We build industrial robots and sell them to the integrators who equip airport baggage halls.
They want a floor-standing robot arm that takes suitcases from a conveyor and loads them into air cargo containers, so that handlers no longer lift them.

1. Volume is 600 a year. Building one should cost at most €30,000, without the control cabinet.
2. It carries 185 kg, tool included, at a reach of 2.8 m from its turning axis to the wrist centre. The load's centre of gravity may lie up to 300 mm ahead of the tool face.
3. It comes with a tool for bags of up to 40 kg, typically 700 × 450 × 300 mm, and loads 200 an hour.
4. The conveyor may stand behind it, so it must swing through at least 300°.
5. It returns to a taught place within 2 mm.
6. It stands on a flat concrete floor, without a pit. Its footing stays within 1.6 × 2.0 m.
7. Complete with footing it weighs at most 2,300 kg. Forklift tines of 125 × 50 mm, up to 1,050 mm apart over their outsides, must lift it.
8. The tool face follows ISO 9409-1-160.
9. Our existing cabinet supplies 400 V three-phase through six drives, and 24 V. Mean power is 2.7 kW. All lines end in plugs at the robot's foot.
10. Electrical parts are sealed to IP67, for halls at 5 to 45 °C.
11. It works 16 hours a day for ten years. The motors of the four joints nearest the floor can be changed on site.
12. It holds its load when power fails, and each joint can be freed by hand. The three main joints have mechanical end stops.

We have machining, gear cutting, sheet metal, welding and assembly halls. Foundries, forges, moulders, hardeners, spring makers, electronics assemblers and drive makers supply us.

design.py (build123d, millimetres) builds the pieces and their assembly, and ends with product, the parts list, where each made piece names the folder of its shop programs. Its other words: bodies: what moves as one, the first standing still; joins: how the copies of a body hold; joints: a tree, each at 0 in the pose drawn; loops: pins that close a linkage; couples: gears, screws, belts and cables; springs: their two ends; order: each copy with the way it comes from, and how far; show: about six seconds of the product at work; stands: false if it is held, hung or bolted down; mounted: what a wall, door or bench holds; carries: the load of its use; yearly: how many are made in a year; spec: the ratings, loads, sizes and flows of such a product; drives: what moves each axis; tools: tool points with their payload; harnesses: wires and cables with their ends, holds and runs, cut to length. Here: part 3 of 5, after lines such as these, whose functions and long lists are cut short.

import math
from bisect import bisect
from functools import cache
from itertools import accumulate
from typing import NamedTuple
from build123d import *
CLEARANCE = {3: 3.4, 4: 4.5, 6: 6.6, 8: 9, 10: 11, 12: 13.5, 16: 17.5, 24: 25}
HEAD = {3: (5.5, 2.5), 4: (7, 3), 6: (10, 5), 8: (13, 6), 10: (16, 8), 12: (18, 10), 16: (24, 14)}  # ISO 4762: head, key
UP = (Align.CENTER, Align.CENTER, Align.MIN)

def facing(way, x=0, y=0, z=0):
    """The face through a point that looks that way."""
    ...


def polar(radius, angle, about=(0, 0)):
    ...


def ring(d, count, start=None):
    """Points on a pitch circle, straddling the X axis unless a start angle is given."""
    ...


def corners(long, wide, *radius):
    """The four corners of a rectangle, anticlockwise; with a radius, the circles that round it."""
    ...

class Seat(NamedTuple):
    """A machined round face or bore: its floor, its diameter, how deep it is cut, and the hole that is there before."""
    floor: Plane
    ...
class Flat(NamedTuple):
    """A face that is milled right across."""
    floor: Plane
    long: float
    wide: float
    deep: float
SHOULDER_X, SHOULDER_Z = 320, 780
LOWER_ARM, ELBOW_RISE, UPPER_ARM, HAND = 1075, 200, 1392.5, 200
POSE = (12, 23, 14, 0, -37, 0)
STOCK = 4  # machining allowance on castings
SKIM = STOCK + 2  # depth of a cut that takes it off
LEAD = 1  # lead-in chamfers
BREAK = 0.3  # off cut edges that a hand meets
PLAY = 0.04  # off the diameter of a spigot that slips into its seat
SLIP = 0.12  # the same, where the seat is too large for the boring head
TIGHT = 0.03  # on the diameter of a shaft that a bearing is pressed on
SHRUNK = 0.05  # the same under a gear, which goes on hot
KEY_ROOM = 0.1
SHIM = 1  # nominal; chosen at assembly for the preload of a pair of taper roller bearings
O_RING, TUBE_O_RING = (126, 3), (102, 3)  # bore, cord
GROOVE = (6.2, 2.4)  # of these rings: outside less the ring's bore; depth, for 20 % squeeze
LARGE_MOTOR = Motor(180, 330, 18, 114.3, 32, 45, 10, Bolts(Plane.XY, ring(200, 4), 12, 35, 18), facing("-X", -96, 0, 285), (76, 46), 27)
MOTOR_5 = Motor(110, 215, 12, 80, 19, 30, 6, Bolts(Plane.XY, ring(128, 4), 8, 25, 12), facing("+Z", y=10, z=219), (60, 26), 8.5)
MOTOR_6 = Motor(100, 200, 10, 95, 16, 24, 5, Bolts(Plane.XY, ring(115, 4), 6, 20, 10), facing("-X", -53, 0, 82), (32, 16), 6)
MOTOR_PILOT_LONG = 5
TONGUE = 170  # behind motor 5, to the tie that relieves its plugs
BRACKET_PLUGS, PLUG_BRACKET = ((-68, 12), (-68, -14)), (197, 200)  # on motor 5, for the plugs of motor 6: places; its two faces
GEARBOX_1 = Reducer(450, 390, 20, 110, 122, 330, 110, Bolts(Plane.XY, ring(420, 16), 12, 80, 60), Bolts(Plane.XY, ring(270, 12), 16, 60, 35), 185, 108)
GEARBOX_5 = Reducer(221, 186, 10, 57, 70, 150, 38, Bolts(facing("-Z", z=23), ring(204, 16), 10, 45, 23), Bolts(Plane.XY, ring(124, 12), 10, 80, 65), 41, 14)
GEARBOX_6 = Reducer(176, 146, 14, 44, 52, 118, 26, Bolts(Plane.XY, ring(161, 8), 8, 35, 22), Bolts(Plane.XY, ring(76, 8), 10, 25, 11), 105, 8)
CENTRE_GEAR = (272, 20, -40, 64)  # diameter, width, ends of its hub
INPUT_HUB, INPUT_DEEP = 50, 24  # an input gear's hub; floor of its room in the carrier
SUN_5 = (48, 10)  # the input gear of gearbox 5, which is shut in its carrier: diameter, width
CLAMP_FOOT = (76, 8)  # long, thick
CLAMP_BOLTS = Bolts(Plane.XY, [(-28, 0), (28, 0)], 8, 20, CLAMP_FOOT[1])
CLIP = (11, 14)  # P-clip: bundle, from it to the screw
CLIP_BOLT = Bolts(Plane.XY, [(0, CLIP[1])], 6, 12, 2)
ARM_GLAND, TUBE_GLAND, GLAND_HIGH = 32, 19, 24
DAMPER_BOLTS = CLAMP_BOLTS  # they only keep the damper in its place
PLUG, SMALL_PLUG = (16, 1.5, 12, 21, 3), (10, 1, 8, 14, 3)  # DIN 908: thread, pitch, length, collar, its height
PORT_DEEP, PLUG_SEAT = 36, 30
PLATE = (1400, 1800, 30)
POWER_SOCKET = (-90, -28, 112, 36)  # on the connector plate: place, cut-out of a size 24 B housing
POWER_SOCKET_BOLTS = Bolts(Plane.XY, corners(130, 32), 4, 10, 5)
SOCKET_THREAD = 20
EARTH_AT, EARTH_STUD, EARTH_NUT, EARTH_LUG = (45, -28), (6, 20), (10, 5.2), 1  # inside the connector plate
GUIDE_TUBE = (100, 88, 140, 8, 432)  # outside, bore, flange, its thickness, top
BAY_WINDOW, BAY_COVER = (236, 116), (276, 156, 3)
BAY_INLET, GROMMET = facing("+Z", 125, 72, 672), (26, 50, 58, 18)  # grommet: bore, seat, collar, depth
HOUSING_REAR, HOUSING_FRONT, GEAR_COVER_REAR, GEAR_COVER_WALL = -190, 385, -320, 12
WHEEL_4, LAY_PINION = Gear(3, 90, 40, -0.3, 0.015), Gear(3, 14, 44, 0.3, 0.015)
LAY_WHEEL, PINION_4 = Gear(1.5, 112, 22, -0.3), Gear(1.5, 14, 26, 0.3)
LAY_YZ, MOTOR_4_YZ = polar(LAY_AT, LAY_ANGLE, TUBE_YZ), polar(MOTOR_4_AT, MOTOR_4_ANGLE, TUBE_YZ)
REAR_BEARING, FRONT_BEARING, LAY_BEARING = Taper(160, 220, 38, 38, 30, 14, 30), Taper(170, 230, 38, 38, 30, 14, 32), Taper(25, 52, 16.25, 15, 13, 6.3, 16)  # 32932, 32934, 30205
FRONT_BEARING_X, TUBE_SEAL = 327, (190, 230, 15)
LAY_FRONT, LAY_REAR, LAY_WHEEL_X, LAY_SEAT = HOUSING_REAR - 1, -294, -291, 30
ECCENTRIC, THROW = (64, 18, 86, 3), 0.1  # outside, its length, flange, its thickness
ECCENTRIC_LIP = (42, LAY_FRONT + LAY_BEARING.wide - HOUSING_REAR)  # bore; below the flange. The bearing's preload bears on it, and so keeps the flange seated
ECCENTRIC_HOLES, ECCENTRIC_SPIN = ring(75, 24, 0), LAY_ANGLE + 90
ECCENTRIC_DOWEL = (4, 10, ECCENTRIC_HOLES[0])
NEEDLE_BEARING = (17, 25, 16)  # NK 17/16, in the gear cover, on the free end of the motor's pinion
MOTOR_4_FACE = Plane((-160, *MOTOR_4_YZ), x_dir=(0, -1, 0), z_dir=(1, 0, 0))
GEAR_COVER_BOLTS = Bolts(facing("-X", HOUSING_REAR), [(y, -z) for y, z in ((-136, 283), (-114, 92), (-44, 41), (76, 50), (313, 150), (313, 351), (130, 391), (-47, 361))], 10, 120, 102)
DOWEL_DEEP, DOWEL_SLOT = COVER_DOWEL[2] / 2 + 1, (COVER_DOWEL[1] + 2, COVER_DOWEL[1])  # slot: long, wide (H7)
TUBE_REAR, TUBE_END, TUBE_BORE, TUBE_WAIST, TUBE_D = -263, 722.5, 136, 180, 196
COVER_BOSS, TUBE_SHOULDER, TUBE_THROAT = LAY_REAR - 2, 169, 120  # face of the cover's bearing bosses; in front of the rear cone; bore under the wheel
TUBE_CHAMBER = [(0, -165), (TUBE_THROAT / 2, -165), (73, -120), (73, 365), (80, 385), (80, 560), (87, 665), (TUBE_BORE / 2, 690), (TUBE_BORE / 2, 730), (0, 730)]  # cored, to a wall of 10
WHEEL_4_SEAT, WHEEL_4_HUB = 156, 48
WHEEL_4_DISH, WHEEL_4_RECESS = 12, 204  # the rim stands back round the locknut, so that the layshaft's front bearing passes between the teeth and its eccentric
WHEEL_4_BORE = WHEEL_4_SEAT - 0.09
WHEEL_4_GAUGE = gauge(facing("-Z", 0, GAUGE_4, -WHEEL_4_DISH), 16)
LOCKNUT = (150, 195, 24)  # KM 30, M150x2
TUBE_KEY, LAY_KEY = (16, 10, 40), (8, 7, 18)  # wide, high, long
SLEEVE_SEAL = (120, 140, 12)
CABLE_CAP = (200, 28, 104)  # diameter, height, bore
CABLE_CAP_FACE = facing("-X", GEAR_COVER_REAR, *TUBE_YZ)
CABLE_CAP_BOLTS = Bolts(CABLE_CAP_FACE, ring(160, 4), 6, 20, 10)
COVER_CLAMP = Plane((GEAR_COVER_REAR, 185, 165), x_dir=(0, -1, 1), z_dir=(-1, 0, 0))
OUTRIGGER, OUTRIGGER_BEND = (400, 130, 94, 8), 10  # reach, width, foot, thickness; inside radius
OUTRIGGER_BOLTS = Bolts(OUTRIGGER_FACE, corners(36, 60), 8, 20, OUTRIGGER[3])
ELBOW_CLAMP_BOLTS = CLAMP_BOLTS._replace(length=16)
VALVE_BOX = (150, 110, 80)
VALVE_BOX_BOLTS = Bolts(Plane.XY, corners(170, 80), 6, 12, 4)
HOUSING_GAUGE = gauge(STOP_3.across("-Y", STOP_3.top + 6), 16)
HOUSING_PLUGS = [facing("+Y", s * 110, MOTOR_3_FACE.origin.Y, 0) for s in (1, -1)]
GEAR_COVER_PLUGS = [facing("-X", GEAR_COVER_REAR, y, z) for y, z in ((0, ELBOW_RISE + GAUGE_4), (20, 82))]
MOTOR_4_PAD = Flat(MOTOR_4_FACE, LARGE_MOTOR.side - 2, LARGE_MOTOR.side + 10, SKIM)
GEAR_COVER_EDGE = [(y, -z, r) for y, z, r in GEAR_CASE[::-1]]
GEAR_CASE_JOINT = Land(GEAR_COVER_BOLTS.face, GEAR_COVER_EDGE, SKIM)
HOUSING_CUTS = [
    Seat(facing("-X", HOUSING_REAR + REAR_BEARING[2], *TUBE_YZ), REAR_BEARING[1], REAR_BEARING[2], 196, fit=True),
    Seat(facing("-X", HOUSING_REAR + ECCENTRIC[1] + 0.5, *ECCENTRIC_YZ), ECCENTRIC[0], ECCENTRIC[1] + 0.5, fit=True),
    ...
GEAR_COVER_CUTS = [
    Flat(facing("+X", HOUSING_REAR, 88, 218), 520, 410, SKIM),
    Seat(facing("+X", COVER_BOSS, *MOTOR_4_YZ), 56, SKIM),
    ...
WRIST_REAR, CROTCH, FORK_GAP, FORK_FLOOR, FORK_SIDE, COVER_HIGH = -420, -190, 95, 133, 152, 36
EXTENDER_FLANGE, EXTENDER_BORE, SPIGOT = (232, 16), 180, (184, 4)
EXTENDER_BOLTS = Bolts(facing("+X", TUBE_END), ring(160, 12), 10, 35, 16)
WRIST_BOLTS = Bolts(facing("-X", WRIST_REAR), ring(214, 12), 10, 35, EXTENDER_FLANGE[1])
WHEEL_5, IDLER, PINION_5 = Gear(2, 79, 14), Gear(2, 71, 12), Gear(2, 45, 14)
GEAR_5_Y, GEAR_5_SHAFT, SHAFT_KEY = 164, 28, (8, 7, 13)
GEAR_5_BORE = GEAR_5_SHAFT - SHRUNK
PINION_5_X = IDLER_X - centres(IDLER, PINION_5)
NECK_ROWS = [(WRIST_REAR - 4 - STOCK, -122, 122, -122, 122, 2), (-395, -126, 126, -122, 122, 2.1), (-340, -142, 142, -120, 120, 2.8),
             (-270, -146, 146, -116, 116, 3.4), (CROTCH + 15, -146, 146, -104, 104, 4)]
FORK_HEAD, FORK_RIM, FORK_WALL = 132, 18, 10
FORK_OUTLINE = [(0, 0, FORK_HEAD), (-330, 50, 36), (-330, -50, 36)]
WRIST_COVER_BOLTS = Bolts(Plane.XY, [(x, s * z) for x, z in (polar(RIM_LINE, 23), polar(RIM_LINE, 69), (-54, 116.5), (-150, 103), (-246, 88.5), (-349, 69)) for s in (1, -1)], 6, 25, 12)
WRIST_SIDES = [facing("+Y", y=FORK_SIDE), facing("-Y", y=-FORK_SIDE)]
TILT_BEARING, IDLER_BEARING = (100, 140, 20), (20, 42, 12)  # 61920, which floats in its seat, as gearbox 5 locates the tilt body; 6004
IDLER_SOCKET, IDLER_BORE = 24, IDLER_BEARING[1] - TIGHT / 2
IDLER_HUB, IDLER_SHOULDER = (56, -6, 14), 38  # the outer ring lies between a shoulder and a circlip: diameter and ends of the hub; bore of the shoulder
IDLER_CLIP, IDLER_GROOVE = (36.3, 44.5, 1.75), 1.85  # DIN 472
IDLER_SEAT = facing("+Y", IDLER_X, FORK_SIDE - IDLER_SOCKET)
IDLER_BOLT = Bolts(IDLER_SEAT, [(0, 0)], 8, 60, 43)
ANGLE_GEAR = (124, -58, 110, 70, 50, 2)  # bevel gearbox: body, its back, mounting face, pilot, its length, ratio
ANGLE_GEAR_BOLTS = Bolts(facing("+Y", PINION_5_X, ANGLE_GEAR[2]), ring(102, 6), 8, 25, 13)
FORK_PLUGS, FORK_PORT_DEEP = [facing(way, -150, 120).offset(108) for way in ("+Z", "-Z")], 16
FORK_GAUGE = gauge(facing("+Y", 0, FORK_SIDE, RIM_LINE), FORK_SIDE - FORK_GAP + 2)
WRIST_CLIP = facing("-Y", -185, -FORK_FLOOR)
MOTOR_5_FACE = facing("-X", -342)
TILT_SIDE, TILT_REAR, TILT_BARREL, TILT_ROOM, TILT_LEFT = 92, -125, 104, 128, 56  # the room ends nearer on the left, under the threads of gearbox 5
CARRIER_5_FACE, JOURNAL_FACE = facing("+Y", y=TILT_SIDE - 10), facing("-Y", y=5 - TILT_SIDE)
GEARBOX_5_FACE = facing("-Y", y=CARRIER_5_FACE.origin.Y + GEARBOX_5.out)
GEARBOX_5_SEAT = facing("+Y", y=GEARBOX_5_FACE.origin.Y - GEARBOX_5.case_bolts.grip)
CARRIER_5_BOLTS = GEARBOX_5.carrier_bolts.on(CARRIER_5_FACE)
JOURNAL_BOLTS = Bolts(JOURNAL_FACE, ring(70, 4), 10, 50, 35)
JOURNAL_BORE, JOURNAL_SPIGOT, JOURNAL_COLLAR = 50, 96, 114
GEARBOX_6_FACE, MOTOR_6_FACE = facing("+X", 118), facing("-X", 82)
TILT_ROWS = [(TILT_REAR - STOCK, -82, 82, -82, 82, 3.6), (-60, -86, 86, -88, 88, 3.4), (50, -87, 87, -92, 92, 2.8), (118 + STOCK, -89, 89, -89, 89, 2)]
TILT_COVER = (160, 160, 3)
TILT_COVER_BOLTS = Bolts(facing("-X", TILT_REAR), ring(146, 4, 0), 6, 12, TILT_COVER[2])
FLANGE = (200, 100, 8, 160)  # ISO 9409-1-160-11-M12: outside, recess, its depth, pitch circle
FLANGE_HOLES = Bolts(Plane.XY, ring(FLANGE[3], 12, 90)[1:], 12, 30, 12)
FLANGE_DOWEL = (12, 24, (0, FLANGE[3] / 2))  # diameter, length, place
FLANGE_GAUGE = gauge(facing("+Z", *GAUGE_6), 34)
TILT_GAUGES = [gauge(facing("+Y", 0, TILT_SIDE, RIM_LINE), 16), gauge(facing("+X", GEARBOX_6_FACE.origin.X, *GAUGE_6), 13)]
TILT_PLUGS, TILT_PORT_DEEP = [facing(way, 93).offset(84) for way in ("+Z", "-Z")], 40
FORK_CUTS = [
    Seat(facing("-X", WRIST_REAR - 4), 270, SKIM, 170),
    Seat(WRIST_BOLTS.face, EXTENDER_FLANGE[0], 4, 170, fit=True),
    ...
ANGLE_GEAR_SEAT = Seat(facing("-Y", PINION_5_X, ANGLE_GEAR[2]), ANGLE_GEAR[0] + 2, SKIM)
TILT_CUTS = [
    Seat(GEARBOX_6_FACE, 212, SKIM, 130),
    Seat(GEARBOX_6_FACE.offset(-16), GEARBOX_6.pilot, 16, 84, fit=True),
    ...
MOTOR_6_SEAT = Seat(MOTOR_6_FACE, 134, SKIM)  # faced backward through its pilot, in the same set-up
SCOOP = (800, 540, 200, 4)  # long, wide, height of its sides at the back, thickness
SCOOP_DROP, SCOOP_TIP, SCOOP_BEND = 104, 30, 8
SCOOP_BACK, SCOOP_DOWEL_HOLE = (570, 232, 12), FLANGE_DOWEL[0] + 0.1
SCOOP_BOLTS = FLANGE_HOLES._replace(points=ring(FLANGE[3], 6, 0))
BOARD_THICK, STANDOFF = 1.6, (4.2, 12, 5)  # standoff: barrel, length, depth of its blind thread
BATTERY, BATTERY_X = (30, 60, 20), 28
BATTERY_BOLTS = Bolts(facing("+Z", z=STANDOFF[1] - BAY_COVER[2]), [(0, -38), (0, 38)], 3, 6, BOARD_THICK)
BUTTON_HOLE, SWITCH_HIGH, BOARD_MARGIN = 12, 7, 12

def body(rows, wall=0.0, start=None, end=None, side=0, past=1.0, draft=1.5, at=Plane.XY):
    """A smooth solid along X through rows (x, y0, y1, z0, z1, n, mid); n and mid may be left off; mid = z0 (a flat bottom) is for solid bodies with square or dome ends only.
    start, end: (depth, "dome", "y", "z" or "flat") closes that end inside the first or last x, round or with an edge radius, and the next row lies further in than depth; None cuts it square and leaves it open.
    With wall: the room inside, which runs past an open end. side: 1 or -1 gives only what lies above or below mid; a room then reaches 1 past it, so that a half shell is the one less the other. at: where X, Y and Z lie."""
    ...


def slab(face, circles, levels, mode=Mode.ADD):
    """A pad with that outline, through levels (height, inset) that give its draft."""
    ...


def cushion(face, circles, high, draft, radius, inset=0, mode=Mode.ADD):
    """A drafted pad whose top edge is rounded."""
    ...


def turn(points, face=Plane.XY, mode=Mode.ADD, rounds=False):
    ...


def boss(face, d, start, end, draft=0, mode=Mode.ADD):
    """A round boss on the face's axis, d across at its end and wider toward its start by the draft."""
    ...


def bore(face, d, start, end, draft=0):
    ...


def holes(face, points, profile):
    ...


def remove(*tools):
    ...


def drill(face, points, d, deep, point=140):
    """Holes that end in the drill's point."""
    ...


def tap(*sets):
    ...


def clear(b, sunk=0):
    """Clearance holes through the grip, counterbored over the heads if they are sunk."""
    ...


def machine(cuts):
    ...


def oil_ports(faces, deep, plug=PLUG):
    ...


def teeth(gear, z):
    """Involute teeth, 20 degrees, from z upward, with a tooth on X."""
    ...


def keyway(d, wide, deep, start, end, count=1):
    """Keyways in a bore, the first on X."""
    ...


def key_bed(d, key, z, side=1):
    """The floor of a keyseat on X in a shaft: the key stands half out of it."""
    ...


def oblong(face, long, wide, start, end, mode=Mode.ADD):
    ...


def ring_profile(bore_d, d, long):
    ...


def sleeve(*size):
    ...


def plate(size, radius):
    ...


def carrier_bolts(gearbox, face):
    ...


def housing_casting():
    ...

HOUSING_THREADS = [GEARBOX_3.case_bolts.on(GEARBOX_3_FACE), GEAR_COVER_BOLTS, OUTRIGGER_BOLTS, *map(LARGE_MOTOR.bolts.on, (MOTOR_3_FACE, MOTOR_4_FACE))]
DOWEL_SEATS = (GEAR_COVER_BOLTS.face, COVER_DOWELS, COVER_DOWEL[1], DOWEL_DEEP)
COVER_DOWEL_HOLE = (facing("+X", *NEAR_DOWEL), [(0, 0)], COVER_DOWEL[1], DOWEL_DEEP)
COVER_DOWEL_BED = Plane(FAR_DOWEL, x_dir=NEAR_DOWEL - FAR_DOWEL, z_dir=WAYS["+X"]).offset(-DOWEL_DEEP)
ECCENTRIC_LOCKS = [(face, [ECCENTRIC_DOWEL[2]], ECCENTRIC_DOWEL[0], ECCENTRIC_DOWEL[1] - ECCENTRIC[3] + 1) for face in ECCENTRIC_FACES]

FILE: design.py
def make_arm_housing():
    with BuildPart() as part:
        add(housing_casting())
        machine([GEAR_CASE_JOINT, *HOUSING_CUTS, MOTOR_4_PAD])
        tap(*HOUSING_THREADS)
        for hole in (DOWEL_SEATS, ECCENTRIC_LOCKS[0], HOUSING_GAUGE):
            drill(*hole, point=118)
        oil_ports(HOUSING_PLUGS, PORT_DEEP)
    return part.part


GEAR_COVER_RIM, GEAR_COVER_DEEP = facing("-X", HOUSING_REAR + STOCK), HOUSING_REAR - GEAR_COVER_REAR + 2 * STOCK
GEAR_COVER_THREADS = [CABLE_CAP_BOLTS, CLAMP_BOLTS.on(COVER_CLAMP)]  # blind, in bosses, as oil stands behind them


def gear_cover_bosses():
    return holes(GEAR_COVER_RIM, GEAR_COVER_BOLTS.points, [(0, 0), (16.5, 0), (13.5, GEAR_COVER_DEEP - 1), (0, GEAR_COVER_DEEP - 1)])


@cache
def gear_cover_skin():
    with BuildPart() as part:
        cushion(GEAR_COVER_RIM, GEAR_COVER_EDGE, GEAR_COVER_DEEP, 6, 20)
        add(gear_cover_bosses())
    return part.part


@cache
def gear_cover_core():
    with BuildPart() as part:
        cushion(GEAR_COVER_RIM, GEAR_COVER_EDGE, GEAR_COVER_DEEP - STOCK - GEAR_COVER_WALL, 6, 10, 10)
        remove(gear_cover_bosses(), *(holes(b.face, b.points, [(0, -5), (b.size + 7, -5), (b.size + 1, -b.drilled - 5), (0, -b.drilled - 5)]) for b in GEAR_COVER_THREADS))
        for at, d in ((LAY_YZ, ECCENTRIC[2] + 4), (MOTOR_4_YZ, 46)):
            bore(facing("+X", 0, *at), d, GEAR_COVER_REAR + 5, COVER_BOSS + STOCK, 5)
        boss(CABLE_CAP_FACE, 108, -20, 30, 2)
        slab(GEAR_COVER_RIM, GEAR_COVER_EDGE, [(-40, 44), (0, 40)])
    return part.part


def make_gear_cover():
    with BuildPart() as part:
        add(gear_cover_skin())
        add(gear_cover_core(), mode=Mode.SUBTRACT)
        machine(GEAR_COVER_CUTS)
        clear(GEAR_COVER_BOLTS, sunk=30)
        drill(*COVER_DOWEL_HOLE)
        oblong(COVER_DOWEL_BED, *DOWEL_SLOT, 0, DOWEL_DEEP, Mode.SUBTRACT)
        drill(*ECCENTRIC_LOCKS[1])
        tap(*GEAR_COVER_THREADS)
        oil_ports(GEAR_COVER_PLUGS, 16)
    return part.part


def eccentric_profile():
    (d, long, flange, thick), (lip, deep) = ECCENTRIC, ECCENTRIC_LIP
    r, rough = (d - PLAY / 4) / 2, ECCENTRIC_BORE.cored / 2
    return [(lip / 2, -long), (r, -long, LEAD), (r, 0), (flange / 2, 0), (flange / 2, thick), (rough, thick), (rough, 0.5 - deep), (lip / 2, 0.5 - deep)]


ECCENTRIC_BORE = Seat(facing("+Z", THROW, 0, -ECCENTRIC_LIP[1]), LAY_BEARING.d, ECCENTRIC_LIP[1] + ECCENTRIC[3], LAY_BEARING.d - 2, fit=True)
ECCENTRIC_INDEX = (facing("+Z", z=ECCENTRIC[3]), ECCENTRIC_HOLES, ECCENTRIC_DOWEL[0] + 0.1, ECCENTRIC[3])


def make_eccentric():
    with BuildPart() as part:
        turn(eccentric_profile())
        machine([ECCENTRIC_BORE])
        drill(*ECCENTRIC_INDEX)
    return part.part


def cable_cap_profile():
    d, high, inside = CABLE_CAP
    r, long = (SLEEVE_SEAL[0] - SLIP) / 2, TUBE_REAR + SLEEVE_SEAL[2] + 4 - GEAR_COVER_REAR
    return [(inside / 2, -long, LEAD), (r, -long, 2), (r, 0), (d / 2, 0), (d / 2, high, 8), (20, high), (20, 6, 2), (inside / 2, 6)]


def make_cable_cap():
    with BuildPart() as part:
        turn(cable_cap_profile())
        clear(CABLE_CAP_BOLTS.on(Plane.XY), sunk=20)
        tap(CLAMP_BOLTS.on(facing("+Z", z=CABLE_CAP[1])))
    return part.part


def arm_tube_profile():
    hub, shoulder = HOUSING_REAR - WHEEL_4_HUB, FRONT_BEARING_X + FRONT_BEARING[2]
    thread, wheel, rear, front, land = (d / 2 for d in (LOCKNUT[0], WHEEL_4_SEAT, REAR_BEARING[0] + TIGHT, FRONT_BEARING[0] + TIGHT, TUBE_SEAL[0]))
    step, seal = TUBE_END - SPIGOT[1], TUBE_REAR + SLEEVE_SEAL[2]
    stop = HOUSING_REAR + REAR_BEARING.wide + SHIM  # the locknut clamps wheel, cone and shim against it
    return [(SLEEVE_SEAL[1] / 2, TUBE_REAR, LEAD), (thread, TUBE_REAR, 1.5), (thread, hub + 5), (wheel, hub + 5, LEAD), (wheel, HOUSING_REAR + 1), (rear, HOUSING_REAR + 1, LEAD),
            (rear, stop), (TUBE_SHOULDER / 2, stop), (TUBE_SHOULDER / 2, 318), (front, 322), (front, shoulder), (land, shoulder, 2), (land, 400), (TUBE_WAIST / 2, 440), (TUBE_WAIST / 2, 560),
            (TUBE_D / 2, 680), (TUBE_D / 2, step - 0.5, BREAK), ((SPIGOT[0] - SLIP) / 2, step - 0.5), ((SPIGOT[0] - SLIP) / 2, TUBE_END, LEAD), (TUBE_THROAT / 2, TUBE_END),
            (TUBE_THROAT / 2, seal + 8), (TUBE_THROAT / 2 + 5, seal + 8), (TUBE_THROAT / 2 + 5, seal), (SLEEVE_SEAL[1] / 2, seal)]


TUBE_KEY_BEDS = [key_bed(WHEEL_4_SEAT, TUBE_KEY, HOUSING_REAR - 21, side) for side in (1, -1)]
LAY_KEY_BED = key_bed(LAY_SEAT, LAY_KEY, LAY_WHEEL_X + LAY_WHEEL.wide / 2)


def make_arm_tube():
    with BuildPart() as part:
        turn(arm_tube_profile())
        turn(TUBE_CHAMBER, mode=Mode.SUBTRACT)
        for bed in TUBE_KEY_BEDS:
            oblong(bed, TUBE_KEY[2], TUBE_KEY[0], 0, TUBE_KEY[1], Mode.SUBTRACT)
        tap(EXTENDER_BOLTS.on(facing("+Z", z=TUBE_END)))
    return part.part


def wheel_4_profile(rim):
    """From the hub's rear face. A gear's profile takes the radius of its rim: the tips for the blank."""
    rear, front, recess = -WHEEL_4_DISH, WHEEL_4.wide - WHEEL_4_DISH, WHEEL_4_RECESS / 2
    return [(WHEEL_4_BORE / 2, 0, LEAD), (recess, 0), (recess, rear, LEAD), (rim, rear), (rim, front), (90, front), (90, WHEEL_4_HUB), (WHEEL_4_BORE / 2, WHEEL_4_HUB, LEAD)]


def root(gear):
    return gear.tip - 2.5 * gear.module


def make_axis_4_wheel():
    with BuildPart() as part:
        teeth(WHEEL_4, -WHEEL_4_DISH)
        bore(Plane.XY, WHEEL_4_RECESS + 10, -WHEEL_4_DISH, WHEEL_4.wide)
        turn(wheel_4_profile(root(WHEEL_4)))
        keyway(WHEEL_4_SEAT, TUBE_KEY[0], TUBE_KEY[1] / 2 + 0.3, 0, WHEEL_4_HUB, len(TUBE_KEY_BEDS))
        drill(*WHEEL_4_GAUGE)
    return part.part


LAY_PINION_X = HOUSING_REAR - WHEEL_4_HUB - WHEEL_4_DISH - 2


def layshaft_profile(rim):
    journal, seat, wide = (LAY_BEARING[0] + TIGHT / 2) / 2, (LAY_SEAT + SHRUNK) / 2, LAY_BEARING[2]
    shoulder, front = LAY_WHEEL_X + LAY_WHEEL.wide, LAY_PINION_X + LAY_PINION.wide
    return [(0, LAY_REAR - wide), (journal, LAY_REAR - wide, LEAD), (journal, LAY_REAR), (seat, LAY_REAR, 0.5), (seat, shoulder), (17, shoulder), (17, LAY_PINION_X), (rim, LAY_PINION_X),
            (rim, front), (16, front), (16, LAY_FRONT), (journal, LAY_FRONT), (journal, LAY_FRONT + wide, LEAD), (0, LAY_FRONT + wide)]


def make_layshaft():
    with BuildPart() as part:
        turn(layshaft_profile(root(LAY_PINION)))
        teeth(LAY_PINION, LAY_PINION_X)
        oblong(LAY_KEY_BED, LAY_KEY[2], LAY_KEY[0], 0, LAY_KEY[1], Mode.SUBTRACT)
    return part.part


def disc_profile(bore_d, rim, wide):
    return [(bore_d / 2, 0, LEAD), (rim, 0), (rim, wide), (bore_d / 2, wide, LEAD)]


def plain_gear(gear, bore_d, key=None):
    with BuildPart() as part:
        teeth(gear, 0)
        turn(disc_profile(bore_d, gear.tip + 1, gear.wide), mode=Mode.INTERSECT)
        if key:
            keyway(bore_d, key[0], key[1] / 2 + 0.3, 0, gear.wide)
    return part.part


def make_lay_wheel():
    return plain_gear(LAY_WHEEL, LAY_SEAT, LAY_KEY)


PINION_4_LONG = MOTOR_4_FACE.origin.X - LAY_WHEEL_X + 2
PINION_4_END = MOTOR_4_FACE.origin.X - COVER_BOSS + NEEDLE_BEARING[2] - 1
PINION_4_SOCKET = (LARGE_MOTOR.shaft - TIGHT, 15, LARGE_MOTOR.shaft_long)  # shrunk on the motor's shaft and keyed: bore, mouth, floor
PINION_4_RELIEF = (facing("+X", 26, 0, PINION_4_SOCKET[2] + 1), [(0, 0)], 12, 13)  # the keyway's run-out, which also vents the socket
PINION_4_NECK = (8.8, PINION_4_LONG - PINION_4.wide - 22, PINION_4_LONG - PINION_4.wide, 3)  # run-out for the hob: radius, from, to, radius of its corners


def pinion_4_profile(rim):
    """From the motor's flange, without the neck."""
    (socket, mouth, floor), journal, start = PINION_4_SOCKET, NEEDLE_BEARING[0] / 2, PINION_4_NECK[2]
    return [(0, floor), (socket / 2, floor), (socket / 2, mouth, LEAD), (26, mouth, LEAD), (26, floor + 12), (15, floor + 24), (15, start - 30), (PINION_4.tip, start - 24),
            (PINION_4.tip, start - 4), (rim, start - 3), (rim, PINION_4_LONG), (journal, PINION_4_LONG), (journal, PINION_4_END, LEAD), (0, PINION_4_END)]


def make_axis_4_pinion():
    r, start, end, corner = PINION_4_NECK
    with BuildPart() as part:
        turn(pinion_4_profile(r + 0.1))
        teeth(PINION_4._replace(wide=PINION_4.wide + corner), end - corner)
        turn([(r, start, corner), (20, start), (20, end), (r, end, corner)], mode=Mode.SUBTRACT, rounds=True)
        keyway(LARGE_MOTOR.shaft, LARGE_MOTOR.key, 0.3 * LARGE_MOTOR.key + 0.3, *PINION_4_SOCKET[1:])
        drill(*PINION_4_RELIEF, point=118)
    return part.part


def extender_profile():
    long, (flange, thick), r = UPPER_ARM + WRIST_REAR - TUBE_END, EXTENDER_FLANGE, TUBE_D / 2
    rim = (flange - SLIP) / 2
    return [(TUBE_BORE / 2, 0), (SPIGOT[0] / 2, 0), (SPIGOT[0] / 2, -SPIGOT[1], LEAD), (r, -SPIGOT[1], BREAK), (r, long - thick), (rim, long - thick, LEAD), (rim, long, LEAD),
            (EXTENDER_BORE / 2, long, LEAD), (EXTENDER_BORE / 2, EXTENDER_BOLTS.grip), (TUBE_BORE / 2, EXTENDER_BOLTS.grip)]


def make_arm_extender():
    with BuildPart() as part:
        turn(extender_profile())
        clear(EXTENDER_BOLTS.on(Plane.XY))
        clear(WRIST_BOLTS.on(facing("-Z", z=UPPER_ARM + WRIST_REAR - TUBE_END)))
    return part.part


# the valve box and the elbow's cable clamp stand on the rear face of the outrigger's blade
BLADE_X = OUTRIGGER[2] / 2 - OUTRIGGER[3]
VALVE_BOX_FACE = Plane((BLADE_X, 0, OUTRIGGER[0] - 100), x_dir=(0, 0, 1), z_dir=(-1, 0, 0))
ELBOW_CLAMP = facing("-X", BLADE_X, 25, 160)


def make_outrigger():
    reach, wide, foot, thick = OUTRIGGER
    with BuildPart() as part:
        with BuildSketch(Plane.XZ) as side:
            Polygon((-foot / 2, 0), (foot / 2, 0), (foot / 2, reach), (BLADE_X, reach), (BLADE_X, thick), (-foot / 2, thick), align=None)
            fillet(side.vertices().sort_by_distance((foot / 2, 0))[0], OUTRIGGER_BEND + thick)
            fillet(side.vertices().sort_by_distance((BLADE_X, thick))[0], OUTRIGGER_BEND)
        extrude(amount=wide / 2, both=True)
        clear(OUTRIGGER_BOLTS.on(Plane.XY))
        tap(VALVE_BOX_BOLTS.on(VALVE_BOX_FACE), ELBOW_CLAMP_BOLTS.on(ELBOW_CLAMP))
    return part.part


# ================================================================ wrist
@cache
def fork_casting():
    side, mid = FORK_SIDE + STOCK, facing("-Y")
    with BuildPart() as room:
        add(body(NECK_ROWS, FORK_WALL, draft=0))
        slab(facing("+Z", -296, -7), corners(186, 224, 20), [(-150, 0), (150, 0)], Mode.INTERSECT)
    with BuildPart() as pockets:  # in each arm, round the seat of gearbox or bearing and a middle rib
        for face in WRIST_SIDES:
            slab(face, FORK_OUTLINE, [(FORK_GAP + FORK_WALL - FORK_SIDE, FORK_WALL), (FORK_FLOOR - FORK_SIDE, FORK_WALL)])
        slab(mid, corners(-2 * CROTCH, 300, 5), [(-side, 0), (side, 0)], Mode.INTERSECT)
        bore(mid, TILT_BEARING[1] + 30, 0, side)
        bore(mid, 2 * FORK_HEAD - 4, -side, 0)
        oblong(facing("-Y", CROTCH), 300, 56, -side, side, Mode.SUBTRACT)
        for port in FORK_PLUGS:
            bore(port, 22, 0, 3 - FORK_PORT_DEEP)
    with BuildPart() as part:
        slab(mid, FORK_OUTLINE, [(-side, 0), (side, 0)])
        add(body(NECK_ROWS, draft=0))
        slab(facing("+Z", CROTCH + 200), corners(400, 2 * FORK_GAP, 16), [(-150, 0), (150, 0)], Mode.SUBTRACT)
        for face in WRIST_SIDES:
            slab(face, FORK_OUTLINE, [(FORK_FLOOR - FORK_SIDE, FORK_RIM), (STOCK, FORK_RIM)], Mode.SUBTRACT)
        add([room.part, pockets.part], mode=Mode.SUBTRACT)
        boss(IDLER_SEAT, 50, 0, IDLER_SOCKET + STOCK, 5)
        bore(mid, 110, 0, side)
        bore(mid, GEARBOX_5.pilot - 2 * STOCK, -side, 0)
        slab(facing("-Y", -273), corners(146, 132, 14), [(STOCK - ANGLE_GEAR[2], 0), (side, 0)], Mode.SUBTRACT)
        bore(facing("+X"), 176, WRIST_REAR - 20, -320)
        bore(ANGLE_GEAR_BOLTS.face, 60, -10, 30)
    return part.part


FORK_THREADS = [WRIST_BOLTS, GEARBOX_5.case_bolts.on(GEARBOX_5_SEAT), IDLER_BOLT, CLIP_BOLT.on(WRIST_CLIP), *map(WRIST_COVER_BOLTS.on, WRIST_SIDES)]


def make_wrist_fork():
    with BuildPart() as part:
        add(fork_casting())
        machine([*FORK_CUTS, ANGLE_GEAR_SEAT])
        tap(*FORK_THREADS)
        clear(ANGLE_GEAR_BOLTS, sunk=12)
        drill(*FORK_GAUGE)
        oil_ports(FORK_PLUGS, FORK_PORT_DEEP, SMALL_PLUG)
    return part.part


@cache
def wrist_cover_skin():
    with BuildPart() as part:
        cushion(facing("+Z", z=-STOCK), FORK_OUTLINE, COVER_HIGH + STOCK, 1.2, 16)
    return part.part


@cache
def wrist_cover_core():
    rim = facing("+Z", z=-STOCK)
    with BuildPart() as part:
        cushion(rim, FORK_OUTLINE, COVER_HIGH + STOCK - 6, 2, 6, FORK_RIM - 1)
        slab(rim, FORK_OUTLINE, [(-25, FORK_RIM + 1), (0, FORK_RIM - 1)])
    return part.part


WRIST_COVER_CUTS = [Flat(facing("-Z", -118), 520, 280, SKIM)]


def make_wrist_cover():
    with BuildPart() as part:
        add(wrist_cover_skin())
        add(wrist_cover_core(), mode=Mode.SUBTRACT)
        machine(WRIST_COVER_CUTS)
        clear(WRIST_COVER_BOLTS, sunk=COVER_HIGH - WRIST_COVER_BOLTS.grip)
    return part.part


# The wheel goes on gearbox 5 at the bench, with an anvil under the shaft; the carrier's screws are then put in through its web.
WHEEL_5_HOLES = (facing("+Z", z=WHEEL_5.wide), CARRIER_5_BOLTS.points, HEAD[CARRIER_5_BOLTS.size][0] + 2, WHEEL_5.wide)


def make_axis_5_wheel():
    with BuildPart() as part:
        add(plain_gear(WHEEL_5, GEAR_5_BORE, SHAFT_KEY))
        drill(*WHEEL_5_HOLES)
    return part.part


JOURNAL_LONG, JOURNAL_STEP = FORK_FLOOR + JOURNAL_FACE.origin.Y, 6


def journal_profile():
    spigot, r, top = (JOURNAL_SPIGOT - PLAY) / 2, (TILT_BEARING[0] + TIGHT) / 2, JOURNAL_LONG + 5
    return [(JOURNAL_BORE / 2, 0, LEAD), (spigot, 0, LEAD), (spigot, JOURNAL_STEP), (r, JOURNAL_STEP, LEAD), (r, JOURNAL_LONG), (JOURNAL_COLLAR / 2, JOURNAL_LONG),
            (JOURNAL_COLLAR / 2, top, LEAD), (44, top, 2), (44, JOURNAL_BOLTS.grip), (JOURNAL_BORE / 2, JOURNAL_BOLTS.grip, 1.5)]


def make_cable_journal():
    with BuildPart() as part:
        turn(journal_profile())
        clear(JOURNAL_BOLTS.on(Plane.XY))
    return part.part


def idler_profile(rim):
    """Without the circlip's groove."""
    (d, start, end), seat, lip = IDLER_HUB, IDLER_BORE / 2, IDLER_SHOULDER / 2
    return [(seat, start, LEAD), (d / 2, start, BREAK), (d / 2, 0, LEAD), (rim, 0), (rim, IDLER.wide), (d / 2, IDLER.wide, LEAD), (d / 2, end, BREAK),
            (lip, end), (lip, IDLER_BEARING[2]), (seat, IDLER_BEARING[2])]


def make_idler():
    with BuildPart() as part:
        teeth(IDLER, 0)
        bore(Plane.XY, IDLER_HUB[0] + 10, 0, IDLER.wide)
        turn(idler_profile(root(IDLER)))
        bore(Plane.XY, IDLER_CLIP[1], -IDLER_GROOVE, 0)
    return part.part


IDLER_AXLE_LONG = GEAR_5_Y + IDLER_BEARING[2] - IDLER_SEAT.origin.Y


def idler_axle_profile():
    """It stops short of its socket's floor, so that its head clamps the bearing."""
    r, long, hole, head = (IDLER_BEARING[0] - PLAY / 2) / 2, IDLER_AXLE_LONG, CLEARANCE[IDLER_BOLT.size] / 2, HEAD[IDLER_BOLT.size][0] / 2 + 1
    return [(hole, 1), (r, 1, LEAD), (r, long), (13, long), (13, long + 3, LEAD), (head, long + 3), (head, IDLER_BOLT.grip), (hole, IDLER_BOLT.grip)]


def make_idler_axle():
    with BuildPart() as part:
        turn(idler_axle_profile())
    return part.part


def make_axis_5_pinion():
    return plain_gear(PINION_5, GEAR_5_BORE, SHAFT_KEY)

@cache
def tilt_casting():
    side = TILT_SIDE + STOCK
    with BuildPart() as part:
        add(body(TILT_ROWS, draft=0))
        turn([(0, -side), (TILT_BARREL, -side, 14), (TILT_BARREL, side, 14), (0, side)], facing("+Y"), rounds=True)
        slab(TILT_GAUGES[0][0], [(0, 0, 11), (0, 40, 24)], [(2 - TILT_GAUGES[0][3], 0), (STOCK, 0)])
        boss(TILT_GAUGES[1][0], 20, -TILT_GAUGES[1][3] - 5, STOCK)
        room = [(y + (TILT_LEFT - TILT_ROOM / 2) / 2, z, r) for y, z, r in corners(TILT_ROOM / 2 + TILT_LEFT, TILT_ROOM, 16)]
        slab(MOTOR_6_FACE, room, [(STOCK, 0), (220, 0)], Mode.SUBTRACT)
        oblong(facing("+Y").rotated((0, 90, 0)), 2 * (TILT_BARREL - FORK_WALL), 144, -58, TILT_LEFT - 2, Mode.SUBTRACT)
        turn([(0, -50), (43, -50), (43, -12), (68, -12), (68, 10), (0, 10)], GEARBOX_6_FACE, Mode.SUBTRACT)
    return part.part


TILT_THREADS = [GEARBOX_6.case_bolts.on(GEARBOX_6_FACE), MOTOR_6.bolts.on(MOTOR_6_FACE), CARRIER_5_BOLTS, JOURNAL_BOLTS, TILT_COVER_BOLTS]


def make_tilt_body():
    with BuildPart() as part:
        add(tilt_casting())
        machine([*TILT_CUTS, MOTOR_6_SEAT])
        tap(*TILT_THREADS)
        oil_ports(TILT_PLUGS, TILT_PORT_DEEP, SMALL_PLUG)
        for hole in TILT_GAUGES:
            drill(*hole)
    return part.part


def make_tilt_cover():
    with BuildPart() as part:
        plate(TILT_COVER, 50)
        clear(TILT_COVER_BOLTS.on(Plane.XY))
    return part.part


FLANGE_THICK = HAND - GEARBOX_6_FACE.origin.X - GEARBOX_6.out
FLANGE_BOLTS = GEARBOX_6.carrier_bolts.on(facing("+Z", z=-FLANGE_THICK))


def tool_flange_profile():
    d, recess, deep, _ = FLANGE
    pilot, back = GEARBOX_6.carrier / 2, -FLANGE_THICK - 3
    return [(0, -FLANGE_THICK), (pilot, -FLANGE_THICK), (pilot, back, LEAD), (d / 2, back, 3), (d / 2, 0, LEAD), (recess / 2, 0, LEAD), (recess / 2, -deep), (0, -deep)]


def make_tool_flange():
    with BuildPart() as part:
        turn(tool_flange_profile())
        clear(FLANGE_BOLTS, sunk=12)
        tap(FLANGE_HOLES)
        drill(Plane.XY, [FLANGE_DOWEL[2]], FLANGE_DOWEL[0], FLANGE_DOWEL[1] / 2 + 2)
        drill(*FLANGE_GAUGE)
    return part.part


def make_scoop_back():
    with BuildPart() as part:
        slab(facing("+Z", y=SCOOP_BACK[1] / 2 - SCOOP_DROP - 12), corners(*SCOOP_BACK[:2], 15), [(0, 0), (SCOOP_BACK[2], 0)])
        clear(SCOOP_BOLTS)
        bore(Plane.XY, FLANGE[1], 0, SCOOP_BACK[2])
        drill(facing("+Z", z=SCOOP_BACK[2]), [FLANGE_DOWEL[2]], SCOOP_DOWEL_HOLE, SCOOP_BACK[2])
    return part.part


def make_scoop():
    long, wide, high, thick = SCOOP
    with BuildPart() as part:
        with BuildSketch(Plane.YZ):
            with Locations((0, high)):
                RectangleRounded(wide, 2 * high, SCOOP_BEND + thick)
                RectangleRounded(wide - 2 * thick, 2 * (high - thick), SCOOP_BEND, mode=Mode.SUBTRACT)
        extrude(amount=long)
        with BuildSketch(Plane.XZ):
            Polygon((0, 0), (long, 0), (long, SCOOP_TIP), (0, high), align=None)
        extrude(amount=wide, both=True, mode=Mode.INTERSECT)
    return part.part


# ================================================================ bought units
def octagon(motor, inset=0):
    radius = motor.side / 5
    return [(*p, radius - inset) for p in ring((motor.side - 4 - 2 * radius) / math.cos(math.pi / 8), 8)]


def o_ring_groove(face):
    turn(ring_profile(O_RING[0] - 2.2, O_RING[0] + GROOVE[0], -GROOVE[1]), face, Mode.SUBTRACT)


def motor_stator(m):
    """Flange on Z = 0, shaft toward -Z. Brake and resolver follow the winding, under the cover."""
    with BuildPart() as part:
        slab(Plane.XY, corners(m.side, m.side, m.side / 8), [(0, 0), (m.flange, 0)])
        slab(Plane.XY, octagon(m), [(m.flange, 0), (0.66 * m.long, 0)])
        turn([(0, -MOTOR_PILOT_LONG), ((m.pilot - PLAY) / 2, -MOTOR_PILOT_LONG, LEAD), ((m.pilot - PLAY) / 2, 0), (0, 0)])
        bore(Plane.XY, m.shaft + 0.1, -MOTOR_PILOT_LONG, m.long)
        bore(Plane.XY, m.side / 2 + 2, 0.1 * m.long - 0.2, 0.58 * m.long + 0.2)
        clear(m.bolts)
        if m is LARGE_MOTOR:
            o_ring_groove(facing("-Z"))
        if m is MOTOR_6:
            slab(m.socket, corners(*m.socket_size, 3), [(-8, 0), (0, 0)])
    return part.part


def motor_rotor(m):
    with BuildPart() as part:
        turn([(0, -m.shaft_long), (m.shaft / 2, -m.shaft_long, LEAD), (m.shaft / 2, 0.92 * m.long), (0, 0.92 * m.long)])
        boss(Plane.XY, m.side / 2, 0.1 * m.long, 0.58 * m.long)
        boss(Plane.XY, 0.55 * m.side, 0.7 * m.long, 0.72 * m.long)  # brake disc
        oblong(key_bed(m.shaft, (m.key, 0.6 * m.key), -0.62 * m.shaft_long), 0.6 * m.shaft_long, m.key - PLAY, 0, 0.6 * m.key)
    return part.part


def motor_brake(m):
    with BuildPart() as part:
        boss(Plane.XY, 0.7 * m.side, 0.66 * m.long, 0.83 * m.long)
        bore(Plane.XY, m.shaft + 2, 0, m.long)
        bore(Plane.XY, 0.55 * m.side + 2, 0.7 * m.long - 0.3, 0.72 * m.long + 0.3)
    return part.part


def motor_resolver(m):
    with BuildPart() as part:
        boss(Plane.XY, 0.4 * m.side, 0.83 * m.long, 0.92 * m.long)
        bore(Plane.XY, m.shaft + 1, 0, m.long)
    return part.part


def motor_cover(m):
    start = facing("+Z", z=0.66 * m.long)
    with BuildPart() as part:
        cushion(start, octagon(m, 1), 0.34 * m.long, 1, m.side / 14)
        if m is not MOTOR_6:
            slab(m.socket, corners(*m.socket_size, 3), [(-14, 0), (0, 0)])
        cushion(start, octagon(m, 5), 0.34 * m.long - 8, 1, m.side / 20, mode=Mode.SUBTRACT)
        remove(holes(facing("+Z", z=m.long), ring(0.7 * m.side, 4), [(4, 0), (5.5, 0), (5.5, -4), (4, -4)]))  # sunk heads of the cover's screws
        if m is MOTOR_5:  # plug bracket and strain relief tongue
            slab(Plane.XY, [*((*xy, 14) for xy in BRACKET_PLUGS), (-48, -20, 2), (-48, 20, 2)], [(z, 0) for z in PLUG_BRACKET])
            slab(facing("+Z", y=-12), corners(14, 4, 1), [(m.long - 2, 0), (m.long + TONGUE + 10, 0)])
    return part.part


def bearing_rings(g):
    """The reducer's two main bearings: bore, outside, width, and where each starts."""
    wide = round(0.16 * (g.front + g.back))
    return g.carrier - g.play, (g.carrier + g.pilot) / 2 + 6, wide, (-g.back, g.front - wide - 8)


def reducer_case(g):
    r, flange = (g.pilot - g.play) / 2, g.case_bolts.grip
    _, outside, wide, (rear, front) = bearing_rings(g)
    with BuildPart() as part:
        turn([(outside / 2, -g.back), (r, -g.back, LEAD), (r, 0), (g.d / 2, 0), (g.d / 2, flange, LEAD), (r, flange), (r, g.front, 2), (outside / 2, g.front),
              (outside / 2, front), (g.carrier / 2 + 0.5, front), (g.carrier / 2 + 0.5, rear + wide), (outside / 2, rear + wide)])
        turn(ring_profile(g.o_ring[0], g.d, 1.4 * g.o_ring[1]), facing("+Z", z=g.o_ring_at - 0.7 * g.o_ring[1]), Mode.SUBTRACT)
        clear(g.case_bolts)
    return part.part


def reducer_carrier(g):
    """With its crankshafts and cycloid discs."""
    r = (g.carrier - g.play) / 2
    with BuildPart() as part:
        turn([(0, 1 - g.back), (r, 1 - g.back), (r, g.out, LEAD), (0, g.out)])
        bore(Plane.XY, g.bore, -g.back, g.out if g in (GEARBOX_1, GEARBOX_5) else INPUT_DEEP)
        if g.from_behind:
            bore(Plane.XY, SUN_5[0] + 2, INPUT_DEEP - SUN_5[1] - 0.4, INPUT_DEEP)
            clear(g.carrier_bolts.on(facing("-Z", z=g.out)), sunk=g.back + g.out - g.carrier_bolts.grip)
        else:
            tap(carrier_bolts(g, Plane.XY))
        if g is GEARBOX_1:
            o_ring_groove(facing("+Z", z=g.out))
    return part.part


def make_centre_gear():
    """Its hub lies round the guide tube, and runs in the carrier below and in the frame above."""
    with BuildPart() as part:
        boss(Plane.XY, CENTRE_GEAR[0], 0, CENTRE_GEAR[1])
        boss(Plane.XY, GEARBOX_1.bore - 2 * PLAY, *CENTRE_GEAR[2:])
        bore(Plane.XY, GUIDE_TUBE[0] + 2, *CENTRE_GEAR[2:])
    return part.part


def reducer_bearing(g):
    inside, outside, wide, _ = bearing_rings(g)
    return sleeve(inside + 0.06, outside, wide)


def reducer_seal(g):
    return lip_seal((*bearing_rings(g)[:2], 8), max(1.2, (g.pilot - g.carrier) / 30))


def input_gear(m, hub, d, reach):
    """The reducer's input gear, keyed and shrunk on the motor's shaft, as the motor lies."""
    neck = [(hub / 2, -m.shaft_long - 4), (d / 2, -m.shaft_long - 10)] if d != hub else []
    r = (m.shaft - TIGHT) / 2
    with BuildPart() as part:
        turn([(0, -m.shaft_long), (r, -m.shaft_long), (r, -7, 0.5), (hub / 2, -7), *neck, (d / 2, -reach, LEAD), (0, -reach)])
        keyway(m.shaft, m.key + KEY_ROOM, 0.3 * m.key + 0.3, -m.shaft_long, -7)
    return part.part


def make_angle_gear_case():
    d, back, face, pilot, neck, _ = ANGLE_GEAR
    axis = facing("+Y", PINION_5_X)
    with BuildPart() as part:
        turn([(0, back), (d / 2, back, 6), (d / 2, face), ((pilot - PLAY) / 2, face), ((pilot - PLAY) / 2, face + neck, LEAD), (0, face + neck)], axis)
        slab(MOTOR_5_FACE, corners(MOTOR_5.side, MOTOR_5.side, 10), [(-60, 0), (0, 0)])
        bore(axis, GEARBOX_5.bore, 40, face + neck)
        bore(MOTOR_5_FACE, MOTOR_5.pilot, -6, 0)
        bore(MOTOR_5_FACE, 34, -60, 0)
        bore(axis, 80, -20, 40)
        tap(ANGLE_GEAR_BOLTS, MOTOR_5.bolts.on(MOTOR_5_FACE))
    return part.part


def gear_shaft(*inner):
    """The shaft of a unit in the wrist, from its inner end to the keyed seat of its gear."""
    r, end = GEAR_5_SHAFT / 2, GEAR_5_Y + PINION_5.wide
    with BuildPart() as part:
        turn([(0, inner[0][1]), *inner, (inner[-1][0], GEAR_5_Y), (r, GEAR_5_Y), (r, end, 0.5), (0, end)])
        slab(key_bed(2 * r, SHAFT_KEY, GEAR_5_Y + SHAFT_KEY[2] / 2), corners(SHAFT_KEY[2], SHAFT_KEY[0] - PLAY, 0.5), [(0, 0), (SHAFT_KEY[1], 0)])
    return part.part


def make_angle_gear_shaft():
    return gear_shaft((39, 17), (39, 39.8), ((GEARBOX_5.bore - SLIP) / 2, 39.8))


def make_gearbox_5_shaft():
    (d, wide), start = SUN_5, GEARBOX_5_FACE.origin.Y - INPUT_DEEP + 0.2
    return gear_shaft((d / 2, start), (d / 2, start + wide), ((GEARBOX_5.bore - SLIP) / 2, start + wide))


def taper_geometry(b):
    """Lean of the rollers, their distance from the point where the cones meet, and the height of that point."""
    pitch, lean = (b.bore + b.d) / 4, math.radians(b.angle)
    for _ in range(6):
        lean = math.radians(b.angle) - math.atan(b.roller / 2 * math.sin(lean) / pitch)
    return lean, pitch / math.sin(lean), b.wide - 0.53 * b.cone - pitch / math.tan(lean)


def taper_cup(b):
    """Outer ring of a taper roller bearing, its back on Z = 0."""
    slope, apex = math.tan(math.radians(b.angle)), taper_geometry(b)[2]
    with BuildPart() as part:
        turn([(PLAY - apex * slope, 0), (b.d / 2, 0, LEAD), (b.d / 2, b.cup), (PLAY + (b.cup - apex) * slope, b.cup)], rounds=True)
    return part.part


def taper_cone(b):
    """Its inner ring, with rollers and cage."""
    lean, far, apex = taper_geometry(b)
    half, long, low, high = math.radians(b.angle) - lean, 0.68 * b.cone, b.wide - 0.87 * b.cone, b.wide - 0.19 * b.cone
    small, large = ((z - apex) * math.tan(lean - half) + 0.05 for z in (low, high))
    cage = [((b.bore + b.d) / 4 + out * b.roller + s * b.cone * math.tan(lean), (low + high) / 2 + s * b.cone) for out, s in ((0.08, -0.41), (0.2, -0.41), (0.2, 0.41), (0.08, 0.41))]
    with BuildPart() as part:
        turn(cage)
        with Locations(*[Rot(0, 0, 360 * k / b.rollers) * Pos(0, 0, apex) * Rot(0, math.degrees(lean), 0) * Pos(0, 0, far) for k in range(b.rollers)]):
            Cone((far - long / 2) * math.tan(half), (far + long / 2) * math.tan(half), long)
        turn([(b.bore / 2, b.wide - b.cone), (small + 0.12 * b.roller, b.wide - b.cone), (small + 0.12 * b.roller, low), (small, low), (large, high),
              (large + 0.35 * b.roller, high), (large + 0.35 * b.roller, b.wide), (b.bore / 2, b.wide, LEAD)], rounds=True)
    return part.part


def roller_rings(size):
    """Outer and inner ring of a rolling bearing, the rolling set with the inner one."""
    inside, outside, wide = size[0] / 2, size[1] / 2, size[2]
    mid, race = (inside + outside) / 2, (inside + 3 * outside) / 4
    with BuildPart() as outer:
        turn([(mid + 1, 0), (outside, 0, 0.5), (outside, wide, 0.5), (mid + 1, wide), (mid + 1, wide - 3), (race, wide - 3), (race, 3), (mid + 1, 3)])
    with BuildPart() as inner:
        turn([(inside, 0, 0.6), (mid - 1, 0), (mid - 1, 3.05), (race - 0.03, 3.05), (race - 0.03, wide - 3.05), (mid - 1, wide - 3.05), (mid - 1, wide), (inside, wide, 0.6)])
    return outer.part, inner.part


def lip_seal(size, bite=0.8):
    inside, outside, wide = size[0] / 2, size[1] / 2, size[2]
    with BuildPart() as part:
        turn([(inside + 2, 0), (outside, 0, 0.6), (outside, wide, 0.6), (outside - 2.5, wide), (outside - 2.5, 3), (inside + 4, 3), (inside + 3, wide - 1), (inside - bite, 0.7 * wide)])  # the lip as it stands free
    return part.part


def o_ring(inside, cord):
    with BuildPart() as part:
        Torus((inside + cord) / 2, cord / 2)
    return part.part


def make_locknut():
    inside, outside, wide = LOCKNUT
    with BuildPart() as part:
        turn([(inside / 2, 0), (outside / 2, 0), (outside / 2, wide, 4), (inside / 2, wide)])
        with PolarLocations(outside / 2, 4):
            Box(14, 16, 2 * wide, mode=Mode.SUBTRACT)
    return part.part


def circlip(inside, outside, thick, gap, hole):
    with BuildPart() as part:
        turn(ring_profile(inside, outside, thick))
        slab(facing("+Z", outside / 2), corners(20, gap, 1), [(0, 0), (thick, 0)], Mode.SUBTRACT)
        drill(facing("+Z", z=thick), [polar((inside + outside) / 4, angle) for angle in (-25, 25)], hole, thick)
    return part.part


def parallel_key(key):
    with BuildPart() as part:
        oblong(Plane.XY, key[2], key[0], 0, key[1])
    return part.part


def dowel(d, long, _):
    with BuildPart() as part:
        turn([(0, 0), (d / 2, 0, LEAD), (d / 2, long, LEAD), (0, long)])
    return part.part


def hexagon(across, start, end, mode=Mode.ADD):
    with BuildSketch(Plane.XY.offset(start)) as section:
        RegularPolygon(across / 2, 6, major_radius=False)
    extrude(section.sketch, end - start, mode=mode)


@cache
def screw(size, length):
    """ISO 4762; M24 is a hexagon bolt, ISO 4017."""
    with BuildPart() as part:
        turn([(0, -length), (size / 2, -length, min(0.6, 0.12 * size)), (size / 2, 0), (0, 0)])
        if size in HEAD:
            turn([(0, 0), (HEAD[size][0] / 2, 0), (HEAD[size][0] / 2, size, size / 10), (0, size)])
            hexagon(HEAD[size][1], 0.45 * size, size, Mode.SUBTRACT)
        else:
            hexagon(1.5 * size, 0, 15)
    return part.part


def make_anchor():
    """What stands above the floor of an M20 anchor: stud, washer and nut."""
    with BuildPart() as part:
        boss(Plane.XY, 20, -PLATE[2], 34)
        boss(Plane.XY, 60, 0, 4)
        hexagon(30, 4, 22)
    return part.part


def oil_plug(d, _, long, collar, high):
    with BuildPart() as part:
        turn([(0, -long), (d / 2, -long, LEAD), (d / 2, 0), (collar / 2, 0), (collar / 2, high, 0.5), (0, high)])
        hexagon(d / 2, high - d / 2, high, Mode.SUBTRACT)
    return part.part


def damper(stop):
    with BuildPart() as part:
        cushion(Plane.XY, corners(*stop.damper[:2], 5), stop.damper[2], 1.5, 3)
        clear(DAMPER_BOLTS, sunk=stop.damper[2])
    return part.part


def clamp(bores):
    """A cable clamp on its foot; the cables run along X."""
    wide, high = bores[0][0] + 14, bores[-1][1] + bores[-1][0] / 2 + 7
    with BuildPart() as part:
        plate((CLAMP_FOOT[0], wide, CLAMP_FOOT[1]), 6)
        Box(28, wide, high, align=UP)
        fillet(part.edges().filter_by(Axis.X).group_by(Axis.Z)[-1], wide / 3)
        for d, z in bores:
            bore(facing("+X", z=z), d, -15, 15)
        clear(CLAMP_BOLTS)
    return part.part


def gland(d):
    with BuildPart() as part:
        slab(Plane.XY, [(28, 0, 10), (0, 2, 23), (-28, 0, 10), (0, -2, 23)], [(0, 0), (CLAMP_FOOT[1], 0)])
        boss(Plane.XY, d + 10, 0, GLAND_HIGH)
        bore(Plane.XY, d, 0, GLAND_HIGH)
        clear(CLAMP_BOLTS)
    return part.part


def make_grommet():
    inside, seat, collar, deep = GROMMET
    with BuildPart() as part:
        turn([(inside / 2, -deep), (seat / 2, -deep, 2), (seat / 2, 0), (collar / 2, 0), (collar / 2, 4, 2), (inside / 2, 4)])
    return part.part


def make_button_boot():
    r, top = BUTTON_HOLE / 2 + 0.4, BAY_COVER[2]  # as it stands free
    stem = top - STANDOFF[1] + SWITCH_HIGH + 0.2
    with BuildPart() as part:
        turn([(0, stem), (2.5, stem), (2.5, top + 1.5), (r - 1.5, top + 1.5), (r - 1.5, -1.5), (r - 0.5, -1.5), (r + 0.3, 0), (r, 0), (r, top), (r + 1.5, top), (r + 1.5, top + 3, 1.5), (0, top + 3)])
    return part.part


def make_cable_clip():
    d, reach = CLIP
    with BuildPart() as part:
        turn([(d / 2, -7), (d / 2 + 2, -7), (d / 2 + 2, 7), (d / 2, 7)], facing("+X", z=d / 2 + 2.5))
        slab(facing("+Z", y=reach / 2 + 2), corners(13, reach + 10, 3), [(0, 0), (CLIP_BOLT.grip, 0)])
        clear(CLIP_BOLT)
    return part.part


def make_power_socket():
    with BuildPart() as part:
        plate((142, 46, POWER_SOCKET_BOLTS.grip), 4)
        slab(Plane.XY, corners(120, 43, 5), [(0, 0), (29, 0)])
        slab(Plane.XY, corners(POWER_SOCKET[2] - 2, POWER_SOCKET[3] - 2, 3), [(-18, 0), (0, 0)])
        slab(Plane.XY, corners(110, 34, 3), [(14, 0), (29, 0)], Mode.SUBTRACT)
        clear(POWER_SOCKET_BOLTS)
    return part.part


def make_round_socket():
    with BuildPart() as part:
        boss(Plane.XY, SOCKET_THREAD, -14, 0)
        hexagon(27, 0, 5)
        boss(Plane.XY, 23, 5, 24)
    return part.part


def nut(d, across, high):
    with BuildPart() as part:
        hexagon(across, 0, high)
        bore(Plane.XY, d, 0, high)
    return part.part


def make_earth_stud():  # without the clinching head, which sinks flush
    d, long = EARTH_STUD
    with BuildPart() as part:
        turn([(0, 0), (d / 2, 0), (d / 2, long, 0.6), (0, long)])
    return part.part


def make_standoff():  # without the clinching head, which sinks flush
    d, long, deep = STANDOFF
    with BuildPart() as part:
        boss(Plane.XY, d, 0, long)
        bore(Plane.XY, BATTERY_BOLTS.size, long - deep, long)
    return part.part


def make_valve_box():
    with BuildPart() as part:
        plate((VALVE_BOX[0] + 36, VALVE_BOX[1], VALVE_BOX_BOLTS.grip), 6)
        cushion(Plane.XY, corners(*VALVE_BOX[:2], 8), VALVE_BOX[2], 0, 5)
        clear(VALVE_BOX_BOLTS)
    return part.part


def make_battery():
    with BuildPart() as part:
        slab(BATTERY_BOLTS.face, corners(16, 88, 4), [(0, 0), (BATTERY_BOLTS.grip, 0)])
        cushion(Plane.XY, corners(*BATTERY[:2], 5), BATTERY[2], 0, 3)
        clear(BATTERY_BOLTS)
    return part.part


BASE = Pos(0, 0, PLATE[2]) * Rot(0, 0, 90)
FRAME = BASE * Rot(0, 0, POSE[0])
ARM = FRAME * Pos(SHOULDER_X, 0, SHOULDER_Z) * Rot(0, POSE[1], 0)
HOUSING = ARM * Pos(0, 0, LOWER_ARM) * Rot(0, POSE[2], 0)
TUBE = HOUSING * Pos(0, 0, ELBOW_RISE) * Rot(POSE[3], 0, 0)
WRIST = TUBE * Pos(UPPER_ARM, 0, 0)
TILT = WRIST * Rot(0, POSE[4], 0)
TOOL = TILT * Rot(POSE[5], 0, 0) * facing("+X", HAND).location
